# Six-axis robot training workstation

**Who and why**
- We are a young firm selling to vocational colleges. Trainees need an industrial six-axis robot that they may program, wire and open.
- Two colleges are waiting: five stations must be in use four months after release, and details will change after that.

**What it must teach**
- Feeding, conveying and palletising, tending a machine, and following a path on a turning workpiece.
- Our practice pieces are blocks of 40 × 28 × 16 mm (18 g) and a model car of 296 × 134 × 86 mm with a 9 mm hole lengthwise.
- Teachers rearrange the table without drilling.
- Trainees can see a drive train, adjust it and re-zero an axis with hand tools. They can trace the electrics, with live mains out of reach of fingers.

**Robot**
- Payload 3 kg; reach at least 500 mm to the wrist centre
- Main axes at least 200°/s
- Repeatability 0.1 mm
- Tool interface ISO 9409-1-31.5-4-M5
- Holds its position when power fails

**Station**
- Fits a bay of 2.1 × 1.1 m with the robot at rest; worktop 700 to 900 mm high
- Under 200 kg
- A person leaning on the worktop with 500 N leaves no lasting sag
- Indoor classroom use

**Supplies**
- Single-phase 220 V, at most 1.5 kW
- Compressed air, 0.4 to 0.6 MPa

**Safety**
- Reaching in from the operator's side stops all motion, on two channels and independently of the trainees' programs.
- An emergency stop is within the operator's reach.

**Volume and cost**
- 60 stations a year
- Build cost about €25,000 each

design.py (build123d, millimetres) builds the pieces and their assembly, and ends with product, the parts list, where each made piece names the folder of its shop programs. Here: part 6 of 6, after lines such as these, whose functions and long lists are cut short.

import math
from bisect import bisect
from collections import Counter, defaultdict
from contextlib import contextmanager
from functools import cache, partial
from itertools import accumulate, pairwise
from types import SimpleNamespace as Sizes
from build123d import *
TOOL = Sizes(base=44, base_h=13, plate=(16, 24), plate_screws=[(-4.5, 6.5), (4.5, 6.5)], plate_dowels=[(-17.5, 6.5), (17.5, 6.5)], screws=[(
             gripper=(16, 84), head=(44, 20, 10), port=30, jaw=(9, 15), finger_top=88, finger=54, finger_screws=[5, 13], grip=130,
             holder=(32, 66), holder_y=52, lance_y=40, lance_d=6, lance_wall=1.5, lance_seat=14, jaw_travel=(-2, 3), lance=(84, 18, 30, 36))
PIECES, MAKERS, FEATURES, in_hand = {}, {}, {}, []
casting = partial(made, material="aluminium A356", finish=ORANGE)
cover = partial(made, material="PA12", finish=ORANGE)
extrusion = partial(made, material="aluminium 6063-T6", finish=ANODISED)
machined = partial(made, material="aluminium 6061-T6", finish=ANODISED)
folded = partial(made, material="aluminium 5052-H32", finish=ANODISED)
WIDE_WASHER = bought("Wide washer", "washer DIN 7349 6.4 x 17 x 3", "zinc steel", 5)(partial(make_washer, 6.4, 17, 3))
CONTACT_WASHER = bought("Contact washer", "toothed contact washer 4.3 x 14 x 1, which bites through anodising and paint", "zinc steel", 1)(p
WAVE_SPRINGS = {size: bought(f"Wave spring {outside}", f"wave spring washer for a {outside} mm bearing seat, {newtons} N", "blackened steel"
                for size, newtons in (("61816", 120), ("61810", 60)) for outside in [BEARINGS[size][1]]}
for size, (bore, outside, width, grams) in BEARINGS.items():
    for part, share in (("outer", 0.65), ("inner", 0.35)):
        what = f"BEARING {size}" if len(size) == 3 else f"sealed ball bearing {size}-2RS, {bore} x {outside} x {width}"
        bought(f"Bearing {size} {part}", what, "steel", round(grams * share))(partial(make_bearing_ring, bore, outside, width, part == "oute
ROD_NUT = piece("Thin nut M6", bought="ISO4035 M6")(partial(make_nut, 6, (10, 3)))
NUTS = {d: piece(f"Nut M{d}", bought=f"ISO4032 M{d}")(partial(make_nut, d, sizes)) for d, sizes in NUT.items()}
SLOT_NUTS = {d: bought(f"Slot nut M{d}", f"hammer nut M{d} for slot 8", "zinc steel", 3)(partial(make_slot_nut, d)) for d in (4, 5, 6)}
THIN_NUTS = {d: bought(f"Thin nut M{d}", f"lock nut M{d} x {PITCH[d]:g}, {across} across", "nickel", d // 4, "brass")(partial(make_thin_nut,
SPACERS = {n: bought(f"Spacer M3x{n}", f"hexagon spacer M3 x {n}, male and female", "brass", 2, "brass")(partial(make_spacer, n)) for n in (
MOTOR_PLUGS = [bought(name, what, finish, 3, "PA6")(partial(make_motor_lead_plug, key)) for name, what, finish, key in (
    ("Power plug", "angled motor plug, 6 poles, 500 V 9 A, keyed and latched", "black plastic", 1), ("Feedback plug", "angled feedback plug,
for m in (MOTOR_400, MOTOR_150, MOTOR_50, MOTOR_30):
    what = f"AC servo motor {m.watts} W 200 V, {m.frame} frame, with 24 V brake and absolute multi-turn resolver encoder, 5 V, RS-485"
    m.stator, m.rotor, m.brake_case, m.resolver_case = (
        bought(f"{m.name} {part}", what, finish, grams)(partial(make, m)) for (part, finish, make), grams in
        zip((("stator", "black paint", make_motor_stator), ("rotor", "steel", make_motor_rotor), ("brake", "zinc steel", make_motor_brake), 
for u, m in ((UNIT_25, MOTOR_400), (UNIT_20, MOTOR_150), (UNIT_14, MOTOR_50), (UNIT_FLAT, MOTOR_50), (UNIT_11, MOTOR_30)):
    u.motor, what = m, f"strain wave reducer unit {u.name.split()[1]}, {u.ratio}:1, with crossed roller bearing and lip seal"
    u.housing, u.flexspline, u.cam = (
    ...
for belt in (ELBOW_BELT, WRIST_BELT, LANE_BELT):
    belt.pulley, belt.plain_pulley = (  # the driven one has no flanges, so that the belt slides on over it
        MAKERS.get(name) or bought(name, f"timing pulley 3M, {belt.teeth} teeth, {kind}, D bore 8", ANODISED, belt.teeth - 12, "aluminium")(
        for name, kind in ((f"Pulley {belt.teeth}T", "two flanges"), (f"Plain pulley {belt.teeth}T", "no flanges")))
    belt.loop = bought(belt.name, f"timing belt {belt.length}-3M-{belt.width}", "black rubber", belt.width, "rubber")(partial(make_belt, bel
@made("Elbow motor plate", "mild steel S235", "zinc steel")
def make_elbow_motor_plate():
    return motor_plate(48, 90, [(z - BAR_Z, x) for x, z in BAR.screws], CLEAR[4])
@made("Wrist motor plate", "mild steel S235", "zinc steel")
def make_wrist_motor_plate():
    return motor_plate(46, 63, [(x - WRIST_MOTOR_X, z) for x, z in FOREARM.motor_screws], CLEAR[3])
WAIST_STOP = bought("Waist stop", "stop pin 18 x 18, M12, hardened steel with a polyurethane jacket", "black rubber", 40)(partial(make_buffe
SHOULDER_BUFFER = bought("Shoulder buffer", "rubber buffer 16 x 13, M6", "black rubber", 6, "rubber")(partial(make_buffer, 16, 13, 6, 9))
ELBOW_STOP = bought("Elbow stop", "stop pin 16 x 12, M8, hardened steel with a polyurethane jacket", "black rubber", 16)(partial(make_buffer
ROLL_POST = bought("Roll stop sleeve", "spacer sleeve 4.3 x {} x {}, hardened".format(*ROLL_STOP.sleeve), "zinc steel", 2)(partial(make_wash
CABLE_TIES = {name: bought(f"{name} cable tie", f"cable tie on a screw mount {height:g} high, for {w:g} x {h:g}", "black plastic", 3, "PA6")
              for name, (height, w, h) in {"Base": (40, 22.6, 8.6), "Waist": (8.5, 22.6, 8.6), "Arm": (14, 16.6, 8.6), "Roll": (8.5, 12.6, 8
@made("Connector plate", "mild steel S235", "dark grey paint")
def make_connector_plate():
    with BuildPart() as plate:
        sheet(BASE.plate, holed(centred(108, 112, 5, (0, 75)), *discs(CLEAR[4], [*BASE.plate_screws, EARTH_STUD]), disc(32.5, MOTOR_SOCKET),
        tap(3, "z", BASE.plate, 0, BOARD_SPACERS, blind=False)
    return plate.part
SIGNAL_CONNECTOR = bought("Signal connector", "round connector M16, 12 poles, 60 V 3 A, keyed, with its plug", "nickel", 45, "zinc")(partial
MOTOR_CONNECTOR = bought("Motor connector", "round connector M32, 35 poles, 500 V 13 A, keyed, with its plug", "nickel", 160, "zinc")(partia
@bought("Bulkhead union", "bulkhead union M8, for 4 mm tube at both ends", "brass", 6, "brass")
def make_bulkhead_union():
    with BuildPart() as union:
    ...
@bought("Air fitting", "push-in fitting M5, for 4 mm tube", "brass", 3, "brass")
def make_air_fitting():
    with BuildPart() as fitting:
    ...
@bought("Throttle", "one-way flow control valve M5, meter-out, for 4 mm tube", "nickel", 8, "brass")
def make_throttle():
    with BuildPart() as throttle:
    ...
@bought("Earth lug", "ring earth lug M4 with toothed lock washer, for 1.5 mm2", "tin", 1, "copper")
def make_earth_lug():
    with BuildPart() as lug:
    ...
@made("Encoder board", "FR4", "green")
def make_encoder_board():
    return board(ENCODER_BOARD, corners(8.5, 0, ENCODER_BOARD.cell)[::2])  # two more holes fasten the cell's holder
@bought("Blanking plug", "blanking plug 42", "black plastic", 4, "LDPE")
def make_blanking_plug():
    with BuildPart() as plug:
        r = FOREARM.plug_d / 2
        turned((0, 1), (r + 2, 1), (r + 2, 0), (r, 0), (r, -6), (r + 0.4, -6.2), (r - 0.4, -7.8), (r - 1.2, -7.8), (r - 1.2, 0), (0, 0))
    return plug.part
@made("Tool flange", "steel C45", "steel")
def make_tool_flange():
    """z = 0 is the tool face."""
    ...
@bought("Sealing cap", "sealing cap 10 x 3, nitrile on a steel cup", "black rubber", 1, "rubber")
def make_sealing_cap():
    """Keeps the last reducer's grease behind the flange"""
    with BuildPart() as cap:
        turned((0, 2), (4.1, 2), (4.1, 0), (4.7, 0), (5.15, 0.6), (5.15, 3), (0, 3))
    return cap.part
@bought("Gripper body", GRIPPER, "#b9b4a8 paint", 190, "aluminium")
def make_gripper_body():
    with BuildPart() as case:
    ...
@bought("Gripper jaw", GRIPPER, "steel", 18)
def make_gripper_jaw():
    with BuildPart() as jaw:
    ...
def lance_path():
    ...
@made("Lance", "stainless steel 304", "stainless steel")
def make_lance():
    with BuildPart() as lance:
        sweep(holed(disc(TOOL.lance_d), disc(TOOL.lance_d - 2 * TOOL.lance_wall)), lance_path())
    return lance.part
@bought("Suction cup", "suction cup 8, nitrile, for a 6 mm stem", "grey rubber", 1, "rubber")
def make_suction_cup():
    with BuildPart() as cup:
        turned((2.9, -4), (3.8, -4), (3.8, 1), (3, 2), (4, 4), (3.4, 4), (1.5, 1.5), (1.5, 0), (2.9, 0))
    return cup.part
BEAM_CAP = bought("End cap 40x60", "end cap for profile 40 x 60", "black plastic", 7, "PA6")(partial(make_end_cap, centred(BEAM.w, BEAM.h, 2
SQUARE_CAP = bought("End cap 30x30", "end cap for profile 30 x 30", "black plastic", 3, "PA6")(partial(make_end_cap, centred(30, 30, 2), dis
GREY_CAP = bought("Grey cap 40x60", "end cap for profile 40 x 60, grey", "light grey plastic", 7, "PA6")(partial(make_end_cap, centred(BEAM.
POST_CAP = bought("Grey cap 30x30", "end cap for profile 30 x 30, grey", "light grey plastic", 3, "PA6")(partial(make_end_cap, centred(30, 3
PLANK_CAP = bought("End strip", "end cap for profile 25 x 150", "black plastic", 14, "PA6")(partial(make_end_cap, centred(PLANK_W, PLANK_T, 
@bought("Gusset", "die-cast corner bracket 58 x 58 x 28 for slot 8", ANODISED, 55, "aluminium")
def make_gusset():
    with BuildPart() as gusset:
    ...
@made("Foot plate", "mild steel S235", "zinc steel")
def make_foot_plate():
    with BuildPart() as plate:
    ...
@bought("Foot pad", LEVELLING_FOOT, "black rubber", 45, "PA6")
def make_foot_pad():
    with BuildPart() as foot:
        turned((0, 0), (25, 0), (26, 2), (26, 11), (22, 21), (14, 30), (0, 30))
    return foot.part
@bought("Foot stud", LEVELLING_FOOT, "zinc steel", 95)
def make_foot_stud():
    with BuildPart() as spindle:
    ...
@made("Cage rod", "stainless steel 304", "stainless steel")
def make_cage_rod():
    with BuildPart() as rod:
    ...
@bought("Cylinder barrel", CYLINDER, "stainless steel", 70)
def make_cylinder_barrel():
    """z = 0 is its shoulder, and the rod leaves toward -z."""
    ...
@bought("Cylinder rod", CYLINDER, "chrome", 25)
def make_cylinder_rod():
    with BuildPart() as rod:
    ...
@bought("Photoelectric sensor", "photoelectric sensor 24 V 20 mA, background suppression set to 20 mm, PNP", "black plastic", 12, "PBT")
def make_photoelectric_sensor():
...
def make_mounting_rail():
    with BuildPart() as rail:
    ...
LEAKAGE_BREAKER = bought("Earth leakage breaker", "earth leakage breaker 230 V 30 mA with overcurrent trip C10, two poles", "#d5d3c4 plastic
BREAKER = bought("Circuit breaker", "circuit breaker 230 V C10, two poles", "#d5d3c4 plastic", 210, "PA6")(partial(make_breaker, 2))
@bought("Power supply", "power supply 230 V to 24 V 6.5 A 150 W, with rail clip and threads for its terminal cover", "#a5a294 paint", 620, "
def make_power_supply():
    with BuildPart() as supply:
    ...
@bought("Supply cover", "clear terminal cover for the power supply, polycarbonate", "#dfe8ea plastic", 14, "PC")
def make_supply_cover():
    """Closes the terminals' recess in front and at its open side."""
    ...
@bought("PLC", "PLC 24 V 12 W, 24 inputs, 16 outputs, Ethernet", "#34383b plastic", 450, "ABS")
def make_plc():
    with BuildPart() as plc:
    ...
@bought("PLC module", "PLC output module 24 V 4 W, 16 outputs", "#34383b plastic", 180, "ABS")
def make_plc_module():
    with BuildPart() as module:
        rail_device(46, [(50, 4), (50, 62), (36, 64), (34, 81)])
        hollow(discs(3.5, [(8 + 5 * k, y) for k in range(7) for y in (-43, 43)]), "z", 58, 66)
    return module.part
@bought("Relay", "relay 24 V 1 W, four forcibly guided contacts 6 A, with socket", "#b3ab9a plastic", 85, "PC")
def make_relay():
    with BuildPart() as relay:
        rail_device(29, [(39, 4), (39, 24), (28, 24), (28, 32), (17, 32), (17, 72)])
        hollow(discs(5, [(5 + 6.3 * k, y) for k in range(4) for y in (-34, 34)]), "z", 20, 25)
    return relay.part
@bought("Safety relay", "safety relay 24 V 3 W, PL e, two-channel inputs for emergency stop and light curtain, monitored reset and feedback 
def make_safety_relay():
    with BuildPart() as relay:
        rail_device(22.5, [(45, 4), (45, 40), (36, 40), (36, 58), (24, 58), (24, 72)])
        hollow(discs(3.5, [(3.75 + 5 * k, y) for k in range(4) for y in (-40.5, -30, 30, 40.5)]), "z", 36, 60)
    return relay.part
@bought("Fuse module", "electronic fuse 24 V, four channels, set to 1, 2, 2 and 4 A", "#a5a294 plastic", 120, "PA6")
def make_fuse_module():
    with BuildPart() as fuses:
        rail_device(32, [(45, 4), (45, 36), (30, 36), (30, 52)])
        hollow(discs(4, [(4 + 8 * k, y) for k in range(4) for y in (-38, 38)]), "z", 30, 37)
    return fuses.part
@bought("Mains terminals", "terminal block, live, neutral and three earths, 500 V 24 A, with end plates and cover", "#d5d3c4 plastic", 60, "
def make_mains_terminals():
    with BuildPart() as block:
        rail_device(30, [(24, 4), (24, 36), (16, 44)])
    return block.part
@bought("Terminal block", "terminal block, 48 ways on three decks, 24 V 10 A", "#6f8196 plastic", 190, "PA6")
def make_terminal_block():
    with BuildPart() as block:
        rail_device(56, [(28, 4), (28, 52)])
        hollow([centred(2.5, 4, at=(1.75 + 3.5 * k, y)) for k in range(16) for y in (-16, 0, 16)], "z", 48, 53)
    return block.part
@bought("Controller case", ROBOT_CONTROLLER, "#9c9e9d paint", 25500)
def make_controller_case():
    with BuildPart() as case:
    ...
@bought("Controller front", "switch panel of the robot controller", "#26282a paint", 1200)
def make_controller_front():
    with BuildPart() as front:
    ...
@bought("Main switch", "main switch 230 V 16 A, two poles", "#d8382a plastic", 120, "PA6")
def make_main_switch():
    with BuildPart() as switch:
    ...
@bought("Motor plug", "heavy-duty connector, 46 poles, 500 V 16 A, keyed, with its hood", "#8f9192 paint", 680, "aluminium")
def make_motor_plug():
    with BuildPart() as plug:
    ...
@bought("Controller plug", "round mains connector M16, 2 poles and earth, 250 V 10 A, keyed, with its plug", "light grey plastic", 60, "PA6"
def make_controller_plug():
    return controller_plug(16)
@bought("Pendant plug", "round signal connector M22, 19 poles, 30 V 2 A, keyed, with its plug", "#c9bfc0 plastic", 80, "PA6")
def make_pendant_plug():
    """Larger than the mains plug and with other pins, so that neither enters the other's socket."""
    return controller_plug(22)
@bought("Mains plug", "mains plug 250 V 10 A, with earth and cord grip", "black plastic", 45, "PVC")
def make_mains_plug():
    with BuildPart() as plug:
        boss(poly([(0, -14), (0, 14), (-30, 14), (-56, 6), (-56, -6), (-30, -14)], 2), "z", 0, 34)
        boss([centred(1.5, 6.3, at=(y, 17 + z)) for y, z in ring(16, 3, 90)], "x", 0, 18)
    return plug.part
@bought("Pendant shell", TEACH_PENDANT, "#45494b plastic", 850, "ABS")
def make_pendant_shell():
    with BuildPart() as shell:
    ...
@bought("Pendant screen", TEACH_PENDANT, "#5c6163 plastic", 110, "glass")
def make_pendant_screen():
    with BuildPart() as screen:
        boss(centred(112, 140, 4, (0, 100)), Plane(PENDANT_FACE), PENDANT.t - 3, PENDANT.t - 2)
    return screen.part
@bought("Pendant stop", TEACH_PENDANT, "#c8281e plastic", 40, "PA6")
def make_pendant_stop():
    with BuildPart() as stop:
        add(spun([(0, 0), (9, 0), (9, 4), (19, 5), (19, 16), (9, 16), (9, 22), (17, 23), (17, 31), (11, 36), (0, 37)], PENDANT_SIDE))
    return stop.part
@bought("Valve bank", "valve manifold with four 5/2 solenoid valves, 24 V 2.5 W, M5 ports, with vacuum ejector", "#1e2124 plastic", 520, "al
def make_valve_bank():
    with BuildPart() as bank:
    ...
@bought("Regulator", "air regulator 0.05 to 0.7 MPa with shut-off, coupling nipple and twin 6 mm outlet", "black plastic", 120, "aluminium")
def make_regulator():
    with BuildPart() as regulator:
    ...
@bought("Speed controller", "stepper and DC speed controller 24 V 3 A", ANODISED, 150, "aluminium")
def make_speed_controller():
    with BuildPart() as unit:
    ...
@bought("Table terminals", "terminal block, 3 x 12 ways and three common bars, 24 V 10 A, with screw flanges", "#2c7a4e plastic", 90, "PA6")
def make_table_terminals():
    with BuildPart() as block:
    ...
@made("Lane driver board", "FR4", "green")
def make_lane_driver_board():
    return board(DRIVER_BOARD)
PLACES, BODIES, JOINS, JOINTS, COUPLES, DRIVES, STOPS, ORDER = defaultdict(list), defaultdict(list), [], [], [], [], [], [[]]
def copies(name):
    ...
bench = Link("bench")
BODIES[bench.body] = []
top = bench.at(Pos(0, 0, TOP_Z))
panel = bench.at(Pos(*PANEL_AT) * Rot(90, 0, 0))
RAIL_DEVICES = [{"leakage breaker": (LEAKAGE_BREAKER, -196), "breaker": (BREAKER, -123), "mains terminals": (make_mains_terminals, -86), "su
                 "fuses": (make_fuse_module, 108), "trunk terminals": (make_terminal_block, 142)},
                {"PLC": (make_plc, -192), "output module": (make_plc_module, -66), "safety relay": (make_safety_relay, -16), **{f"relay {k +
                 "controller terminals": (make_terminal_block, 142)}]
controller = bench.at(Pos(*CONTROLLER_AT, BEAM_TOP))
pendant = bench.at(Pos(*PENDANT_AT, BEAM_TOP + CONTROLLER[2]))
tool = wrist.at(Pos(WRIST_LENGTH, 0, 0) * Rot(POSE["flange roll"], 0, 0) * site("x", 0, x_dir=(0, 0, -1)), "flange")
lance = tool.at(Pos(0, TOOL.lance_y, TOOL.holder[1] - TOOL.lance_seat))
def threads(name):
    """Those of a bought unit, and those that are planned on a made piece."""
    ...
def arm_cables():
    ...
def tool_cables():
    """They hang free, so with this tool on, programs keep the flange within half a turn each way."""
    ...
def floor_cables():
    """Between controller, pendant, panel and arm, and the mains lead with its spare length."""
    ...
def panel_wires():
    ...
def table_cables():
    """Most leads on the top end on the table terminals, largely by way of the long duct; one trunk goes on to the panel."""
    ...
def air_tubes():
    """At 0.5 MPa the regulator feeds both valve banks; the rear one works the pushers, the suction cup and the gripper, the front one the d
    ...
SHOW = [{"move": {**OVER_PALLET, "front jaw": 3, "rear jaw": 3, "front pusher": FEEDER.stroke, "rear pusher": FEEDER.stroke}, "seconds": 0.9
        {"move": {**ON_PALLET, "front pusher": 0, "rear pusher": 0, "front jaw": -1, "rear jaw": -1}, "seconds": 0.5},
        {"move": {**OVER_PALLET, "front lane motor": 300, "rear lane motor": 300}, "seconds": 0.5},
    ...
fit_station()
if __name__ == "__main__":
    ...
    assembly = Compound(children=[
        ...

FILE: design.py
        *copies("Controller front"),  # Controller front
        *copies("Main switch"),  # Main switch
        *copies("Motor plug"),  # Motor plug
        *copies("Button screw M4x12"),  # Button screw M4x12
        *copies("Controller plug"),  # Controller plug
        *copies("Pendant plug"),  # Pendant plug
        *copies("Mains plug"),  # Mains plug
        *copies("Pendant shell"),  # Pendant shell
        *copies("Pendant screen"),  # Pendant screen
        *copies("Pendant stop"),  # Pendant stop
        *copies("Inner rail"),  # Inner rail
        *copies("Middle bearer"),  # Middle bearer
        *copies("End bearer"),  # End bearer
        *copies("Edge rail"),  # Edge rail
        *copies("End cap 30x30"),  # End cap 30x30
        *copies("Slot nut M4"),  # Slot nut M4
        *copies("Cap screw M4x10"),  # Cap screw M4x10
        *copies("Gusset"),  # Gusset
        *copies("Cap screw M6x12"),  # Cap screw M6x12
        *copies("Plank"),  # Plank
        *copies("End strip"),  # End strip
        *copies("Wide washer"),  # Wide washer
        *copies("Cap screw M6x40"),  # Cap screw M6x40
        *copies("Left duct"),  # Left duct
        *copies("Front duct"),  # Front duct
        *copies("Short duct"),  # Short duct
        *copies("Long duct"),  # Long duct
        *copies("Right duct"),  # Right duct
        *copies("Robot plate"),  # Robot plate
        *copies("Cap screw M6x20"),  # Cap screw M6x20
        *copies("Dowel 6x16"),  # Dowel 6x16
        *copies("Base"),  # Base
        *copies("Base cable tie"),  # Base cable tie
        *copies("Cap screw M10x30"),  # Cap screw M10x30
        *copies("Waist stop"),  # Waist stop
        *copies("Connector plate"),  # Connector plate
        *copies("Motor connector"),  # Motor connector
        *copies("Thin nut M32"),  # Thin nut M32
        *copies("Signal connector"),  # Signal connector
        *copies("Bulkhead union"),  # Bulkhead union
        *copies("Thin nut M8"),  # Thin nut M8
        *copies("Button screw M4x10"),  # Button screw M4x10
        *copies("Spacer M3x10"),  # Spacer M3x10
        *copies("Encoder board"),  # Encoder board
        *copies("Button screw M3x6"),  # Button screw M3x6
        *copies("Motor 400 stator"),  # Motor 400 stator
        *copies("Motor 400 rotor"),  # Motor 400 rotor
        *copies("Motor 400 brake"),  # Motor 400 brake
        *copies("Motor 400 resolver"),  # Motor 400 resolver
        *copies("Large motor adapter"),  # Large motor adapter
        *copies("Cap screw M5x14"),  # Cap screw M5x14
        *copies("O-ring 60x1.5"),  # O-ring 60x1.5
        *copies("Reducer 25 housing"),  # Reducer 25 housing
        *copies("Reducer 25 flexspline"),  # Reducer 25 flexspline
        *copies("Reducer 25 wave generator"),  # Reducer 25 wave generator
        *copies("Dowel 5x16"),  # Dowel 5x16
        *copies("Cap screw M4x14"),  # Cap screw M4x14
        *copies("Cap screw M4x8"),  # Cap screw M4x8
        *copies("Cap screw M5x20"),  # Cap screw M5x20
        *copies("Power plug"),  # Power plug
        *copies("Feedback plug"),  # Feedback plug
        *copies("Base cover"),  # Base cover
        *copies("Swing plate"),  # Swing plate
        *copies("Waist cable tie"),  # Waist cable tie
        *copies("Shoulder buffer"),  # Shoulder buffer
        *copies("Washer screw M8x25"),  # Washer screw M8x25
        *copies("Swing housing"),  # Swing housing
        *copies("Cap screw M6x16"),  # Cap screw M6x16
        *copies("Bearing 61816 outer"),  # Bearing 61816 outer
        *copies("Bearing 61816 inner"),  # Bearing 61816 inner
        *copies("Lower arm"),  # Lower arm
        *copies("Elbow stop"),  # Elbow stop
        *copies("Washer screw M8x16"),  # Washer screw M8x16
        *copies("Elbow housing"),  # Elbow housing
        *copies("Bearing 61810 outer"),  # Bearing 61810 outer
        *copies("Bearing 61810 inner"),  # Bearing 61810 inner
        *copies("Reducer 20 housing"),  # Reducer 20 housing
        *copies("Reducer 20 flexspline"),  # Reducer 20 flexspline
        *copies("Reducer 20 wave generator"),  # Reducer 20 wave generator
        *copies("Cap screw M5x16"),  # Cap screw M5x16
        *copies("Washer screw M5x14"),  # Washer screw M5x14
        *copies("Lower arm plate"),  # Lower arm plate
        *copies("Wave spring 100"),  # Wave spring 100
        *copies("Wave spring 65"),  # Wave spring 65
        *copies("Arm cable tie"),  # Arm cable tie
        *copies("Plain pulley 30T"),  # Plain pulley 30T
        *copies("Set screw M3x8"),  # Set screw M3x8
        *copies("Motor 150 stator"),  # Motor 150 stator
        *copies("Motor 150 rotor"),  # Motor 150 rotor
        *copies("Motor 150 brake"),  # Motor 150 brake
        *copies("Motor 150 resolver"),  # Motor 150 resolver
        *copies("Elbow motor plate"),  # Elbow motor plate
        *copies("Pulley 30T"),  # Pulley 30T
        *copies("Cap screw M4x12"),  # Cap screw M4x12
        *copies("Elbow belt"),  # Elbow belt
        *copies("Motor 50 stator"),  # Motor 50 stator
        *copies("Motor 50 rotor"),  # Motor 50 rotor
        *copies("Motor 50 brake"),  # Motor 50 brake
        *copies("Motor 50 resolver"),  # Motor 50 resolver
        *copies("Middle motor adapter"),  # Middle motor adapter
        *copies("O-ring 37x1.5"),  # O-ring 37x1.5
        *copies("Reducer 14 housing"),  # Reducer 14 housing
        *copies("Reducer 14 flexspline"),  # Reducer 14 flexspline
        *copies("Reducer 14 wave generator"),  # Reducer 14 wave generator
        *copies("Dowel 3x10"),  # Dowel 3x10
        *copies("Cap screw M3x12"),  # Cap screw M3x12
        *copies("Cap screw M3x8"),  # Cap screw M3x8
        *copies("Cap screw M4x16"),  # Cap screw M4x16
        *copies("Roll stop sleeve"),  # Roll stop sleeve
        *copies("Cap screw M4x25"),  # Cap screw M4x25
        *copies("Roll cable tie"),  # Roll cable tie
        *copies("Forearm"),  # Forearm
        *copies("Blanking plug"),  # Blanking plug
        *copies("Wrist body"),  # Wrist body
        *copies("Reducer flat housing"),  # Reducer flat housing
        *copies("Reducer flat flexspline"),  # Reducer flat flexspline
        *copies("Reducer flat wave generator"),  # Reducer flat wave generator
        *copies("Cap screw M3x10"),  # Cap screw M3x10
        *copies("Wrist trunnion"),  # Wrist trunnion
        *copies("Cap screw M3x25"),  # Cap screw M3x25
        *copies("Plain pulley 24T"),  # Plain pulley 24T
        *copies("Set screw M3x6"),  # Set screw M3x6
        *copies("Wrist motor plate"),  # Wrist motor plate
        *copies("Pulley 24T"),  # Pulley 24T
        *copies("Wrist belt"),  # Wrist belt
        *copies("Wrist cable tie"),  # Wrist cable tie
        *copies("Motor 30 stator"),  # Motor 30 stator
        *copies("Motor 30 rotor"),  # Motor 30 rotor
        *copies("Motor 30 brake"),  # Motor 30 brake
        *copies("Motor 30 resolver"),  # Motor 30 resolver
        *copies("Small motor adapter"),  # Small motor adapter
        *copies("Cap screw M2.5x8"),  # Cap screw M2.5x8
        *copies("O-ring 27x1"),  # O-ring 27x1
        *copies("Reducer 11 housing"),  # Reducer 11 housing
        *copies("Reducer 11 flexspline"),  # Reducer 11 flexspline
        *copies("Reducer 11 wave generator"),  # Reducer 11 wave generator
        *copies("Cap screw M2.5x10"),  # Cap screw M2.5x10
        *copies("Tool flange"),  # Tool flange
        *copies("Sealing cap"),  # Sealing cap
        *copies("Dowel 5x10"),  # Dowel 5x10
        *copies("Lower arm cover"),  # Lower arm cover
        *copies("Forearm cover"),  # Forearm cover
        *copies("Button screw M3x10"),  # Button screw M3x10
        *copies("Elbow cover"),  # Elbow cover
        *copies("Wrist cover"),  # Wrist cover
        *copies("Gripper adapter"),  # Gripper adapter
        *copies("Button screw M5x20"),  # Button screw M5x20
        *copies("Dowel 4x16"),  # Dowel 4x16
        *copies("Tool plate"),  # Tool plate
        *copies("Gripper body"),  # Gripper body
        *copies("Gripper jaw"),  # Gripper jaw
        *copies("Air fitting"),  # Air fitting
        *copies("Lance holder"),  # Lance holder
        *copies("Lance"),  # Lance
        *copies("Suction cup"),  # Suction cup
        *copies("Cap screw M4x45"),  # Cap screw M4x45
        *copies("Finger"),  # Finger
        *copies("Countersunk screw M3x12"),  # Countersunk screw M3x12
        *copies("Feeder base"),  # Feeder base
        *copies("Tall wall"),  # Tall wall
        *copies("Short wall"),  # Short wall
        *copies("Countersunk screw M5x16"),  # Countersunk screw M5x16
        *copies("Cap screw M5x12"),  # Cap screw M5x12
        *copies("Slide block"),  # Slide block
        *copies("Photoelectric sensor"),  # Photoelectric sensor
        *copies("Cap screw M3x16"),  # Cap screw M3x16
        *copies("Countersunk screw M5x20"),  # Countersunk screw M5x20
        *copies("Cylinder plate"),  # Cylinder plate
        *copies("Cylinder barrel"),  # Cylinder barrel
        *copies("Cylinder rod"),  # Cylinder rod
        *copies("Throttle"),  # Throttle
        *copies("Thin nut M6"),  # Thin nut M6
        *copies("Pusher"),  # Pusher
        *copies("Feeder deck"),  # Feeder deck
        *copies("Sensor socket"),  # Sensor socket
        *copies("Button screw M3x12"),  # Button screw M3x12
        *copies("Countersunk screw M4x12"),  # Countersunk screw M4x12
        *copies("Set screw M3x12"),  # Set screw M3x12
        *copies("Cage rod"),  # Cage rod
        *copies("Cage frame"),  # Cage frame
        *copies("Lane bed"),  # Lane bed
        *copies("Lane end plate"),  # Lane end plate
        *copies("Button screw M5x12"),  # Button screw M5x12
        *copies("Guide clip"),  # Guide clip
        *copies("Cap screw M3x30"),  # Cap screw M3x30
        *copies("Idler roller"),  # Idler roller
        *copies("Bearing 688 outer"),  # Bearing 688 outer
        *copies("Bearing 688 inner"),  # Bearing 688 inner
        *copies("Drive roller"),  # Drive roller
        *copies("Conveyor belt"),  # Conveyor belt
        *copies("Lane stand"),  # Lane stand
        *copies("Button screw M5x10"),  # Button screw M5x10
        *copies("Gear motor case"),  # Gear motor case
        *copies("Gear motor shaft"),  # Gear motor shaft
        *copies("Lane motor plate"),  # Lane motor plate
        *copies("Lane drive belt"),  # Lane drive belt
        *copies("Front guide"),  # Front guide
        *copies("Rear guide"),  # Rear guide
        *copies("Cap screw M3x20"),  # Cap screw M3x20
        *copies("Lane stop"),  # Lane stop
        *copies("Cap screw M3x35"),  # Cap screw M3x35
        *copies("Belt guard"),  # Belt guard
        *copies("Cap screw M5x10"),  # Cap screw M5x10
        *copies("Pallet foot"),  # Pallet foot
        *copies("Pallet post"),  # Pallet post
        *copies("Pallet"),  # Pallet
        *copies("Red block"),  # Red block
        *copies("Yellow block"),  # Yellow block
        *copies("Blue block"),  # Blue block
        *copies("Fixed die"),  # Fixed die
        *copies("Tie bar"),  # Tie bar
        *copies("Moving die"),  # Moving die
        *copies("Die bush"),  # Die bush
        *copies("Die platen"),  # Die platen
        *copies("Reed switch"),  # Reed switch
        *copies("Die bed"),  # Die bed
        *copies("Countersunk screw M4x16"),  # Countersunk screw M4x16
        *copies("Die unit housing"),  # Die unit housing
        *copies("Rocker switch"),  # Rocker switch
        *copies("Rest wall"),  # Rest wall
        *copies("Rest fork"),  # Rest fork
        *copies("Tracing plate"),  # Tracing plate
        *copies("Sensor plate"),  # Sensor plate
        *copies("Regulator"),  # Regulator
        *copies("Speed controller"),  # Speed controller
        *copies("Valve bank"),  # Valve bank
        *copies("Button screw M5x25"),  # Button screw M5x25
        *copies("Board carrier"),  # Board carrier
        *copies("Table terminals"),  # Table terminals
        *copies("Spacer M3x14"),  # Spacer M3x14
        *copies("Lane driver board"),  # Lane driver board
        *copies("Positioner base"),  # Positioner base
        *copies("Column"),  # Column
        *copies("Countersunk screw M8x25"),  # Countersunk screw M8x25
        *copies("Cap screw M6x14"),  # Cap screw M6x14
        *copies("Stage housing"),  # Stage housing
        *copies("Stage table"),  # Stage table
        *copies("Cap screw M4x20"),  # Cap screw M4x20
        *copies("Tie rod"),  # Tie rod
        *copies("Car wheel"),  # Car wheel
        *copies("Car body"),  # Car body
        *copies("Car glazing"),  # Car glazing
        *copies("Car roof"),  # Car roof
        *copies("Top centre"),  # Top centre
        *copies("Top arm"),  # Top arm
        *copies("Grey cap 40x60"),  # Grey cap 40x60
        *copies("Top bearing block"),  # Top bearing block
        *copies("Arm side plate"),  # Arm side plate
        *copies("Camera"),  # Camera
        *copies("Tower stem"),  # Tower stem
        *copies("Green lens"),  # Green lens
        *copies("Amber lens"),  # Amber lens
        *copies("Red lens"),  # Red lens
        *copies("Tower cap"),  # Tower cap
        *copies("Post foot"),  # Post foot
        *copies("Curtain post"),  # Curtain post
        *copies("Curtain bar"),  # Curtain bar
        *copies("Curtain window"),  # Curtain window
        *copies("Button screw M5x35"),  # Button screw M5x35
        *copies("Grey cap 30x30"),  # Grey cap 30x30
        *copies("Sensor post"),  # Sensor post
        *copies("Post side plate"),  # Post side plate
        *copies("Proximity switch"),  # Proximity switch
        *copies("Console post"),  # Console post
        *copies("Countersunk screw M8x20"),  # Countersunk screw M8x20
        *copies("Console floor"),  # Console floor
        *copies("Nut M5"),  # Nut M5
        *copies("Button screw M5x16"),  # Button screw M5x16
        *copies("Console"),  # Console

        *copies("Touch panel"),  # Touch panel
        *copies("Touch screen"),  # Touch screen
        *copies("Emergency stop"),  # Emergency stop
        *copies("Start button"),  # Start button
        *copies("Stop button"),  # Stop button
        *copies("Mode switch"),  # Mode switch
        *copies("Button nut"),  # Button nut
    ])
    product = {
        "name": "Six-axis robot training workstation",
        "yearly": 60,
        "pieces": {name: {**PIECES[name], **({"threads": threads(name)} if threads(name) else {})} for name in PLACES},
        "bodies": BODIES,
        "joins": JOINS,
        # The axes have the arm's own ranges; in this cell the controller's zones keep it off the posts, the tower and the top.
        "joints": JOINTS,
        "stops": STOPS,
        "couples": COUPLES,
        "drives": DRIVES,
        "carries": [{"on": ["Plank-2"], "newtons": 500}],
        # The 3 kg lie between the fingers, and are counted on top of the drawn tool
        "tools": [{"on": "Gripper body-1", "at": tool.spot(0, 0, TOOL.grip), "payload_kg": 3}],
        # Mains: 220 V 10 A through the earth leakage breaker (C10, 30 mA) to the covered mains terminals, whence the controller's own lead (1 kVA) leaves through two glands,
        #   and through a second C10 breaker to the 24 V 6.5 A supply.
        # Earth: from the mains lead to the panel's stud, and from there to the bench, the supply and the controller; by the motor cable to the base's stud, the forearm's lug and every motor.
        # Controller: six servo drives on a 310 V link; by the grey floor cable and the motor connector (31 of its 35 poles), one black lead to each motor's power plug with three phases, earth and the 24 V brake pair:
        #   waist and shoulder 400 W, 8 A peak, in 6 mm leads of 4 x 0.75 + 2 x 0.14 mm2; elbow 150 W (3.6 A peak), roll and bend 50 W (2 A), flange 30 W (1.2 A), in 4 mm leads of 4 x 0.25 + 2 x 0.14 mm2;
        #   all insulated with FEP for 600 V. Brakes 0.3 A each, from the controller's brake outputs.
        # Feedback: each motor's encoder converts its resolver's signal and counts its turns itself. Grey screened leads carry 5 V, 0 V, the backup cell's 3 V and one RS-485 pair from the encoder board
        #   to the waist's plug, and to the shoulder's and on from plug to plug. The board (24 V 0.2 A, fused) passes the pair on by the signal connector and the light grey floor cable.
        # Gripper's reed switch: tool lead, forearm socket, harness, signal connector, controller input. Pendant: red lead and a plug of its own size, 24 V 0.4 A; its emergency stop acts in the controller.
        # Stop circuit, with no PLC in it: the console's emergency stop and the light curtain go by the trunk, two channels each, to the safety relay, which the start button resets.
        #   It drops relays 1 and 2, which by the thick black lead open the controller's contactors and drop the brakes, and relays 3 and 4, which cut the switched 24 V.
        # 24 V, through the fuse module: 1 A safety relay and relays; 2 A PLC and signal tower; 2 A touch panel, curtain, camera and sensors;
        #   4 A switched, for the lane driver board (two gear motors of 0.7 A, each with its own fuse), the speed controller with the positioner's stepper (1 A), and the output module with five valves of 0.1 A.
        #   The thin black lead carries the signals between PLC and controller.
        "cables": [*arm_cables(), *tool_cables(), *floor_cables(), *panel_wires(), *table_cables(), *air_tubes()],
        "order": ORDER[0],
        "show": SHOW,
        # The station's mass is an estimate: arm 25, controller and pendant 28.5, bench 72, modules and electrics 35 kg.
        "spec": {"grams": 160000, "volts": 220, "watts": 1500, "mates": [["Tool flange-1", "PCD 31.5"]],
                 "flows": [{"of": "air", "bar": 0.6, "in": tool.spot(0, TOOL.lance_y, TOOL.holder[0] - 12), "out": lance.spot(*(lance_path() @ 0.99)), "bore": 2}]},
    }
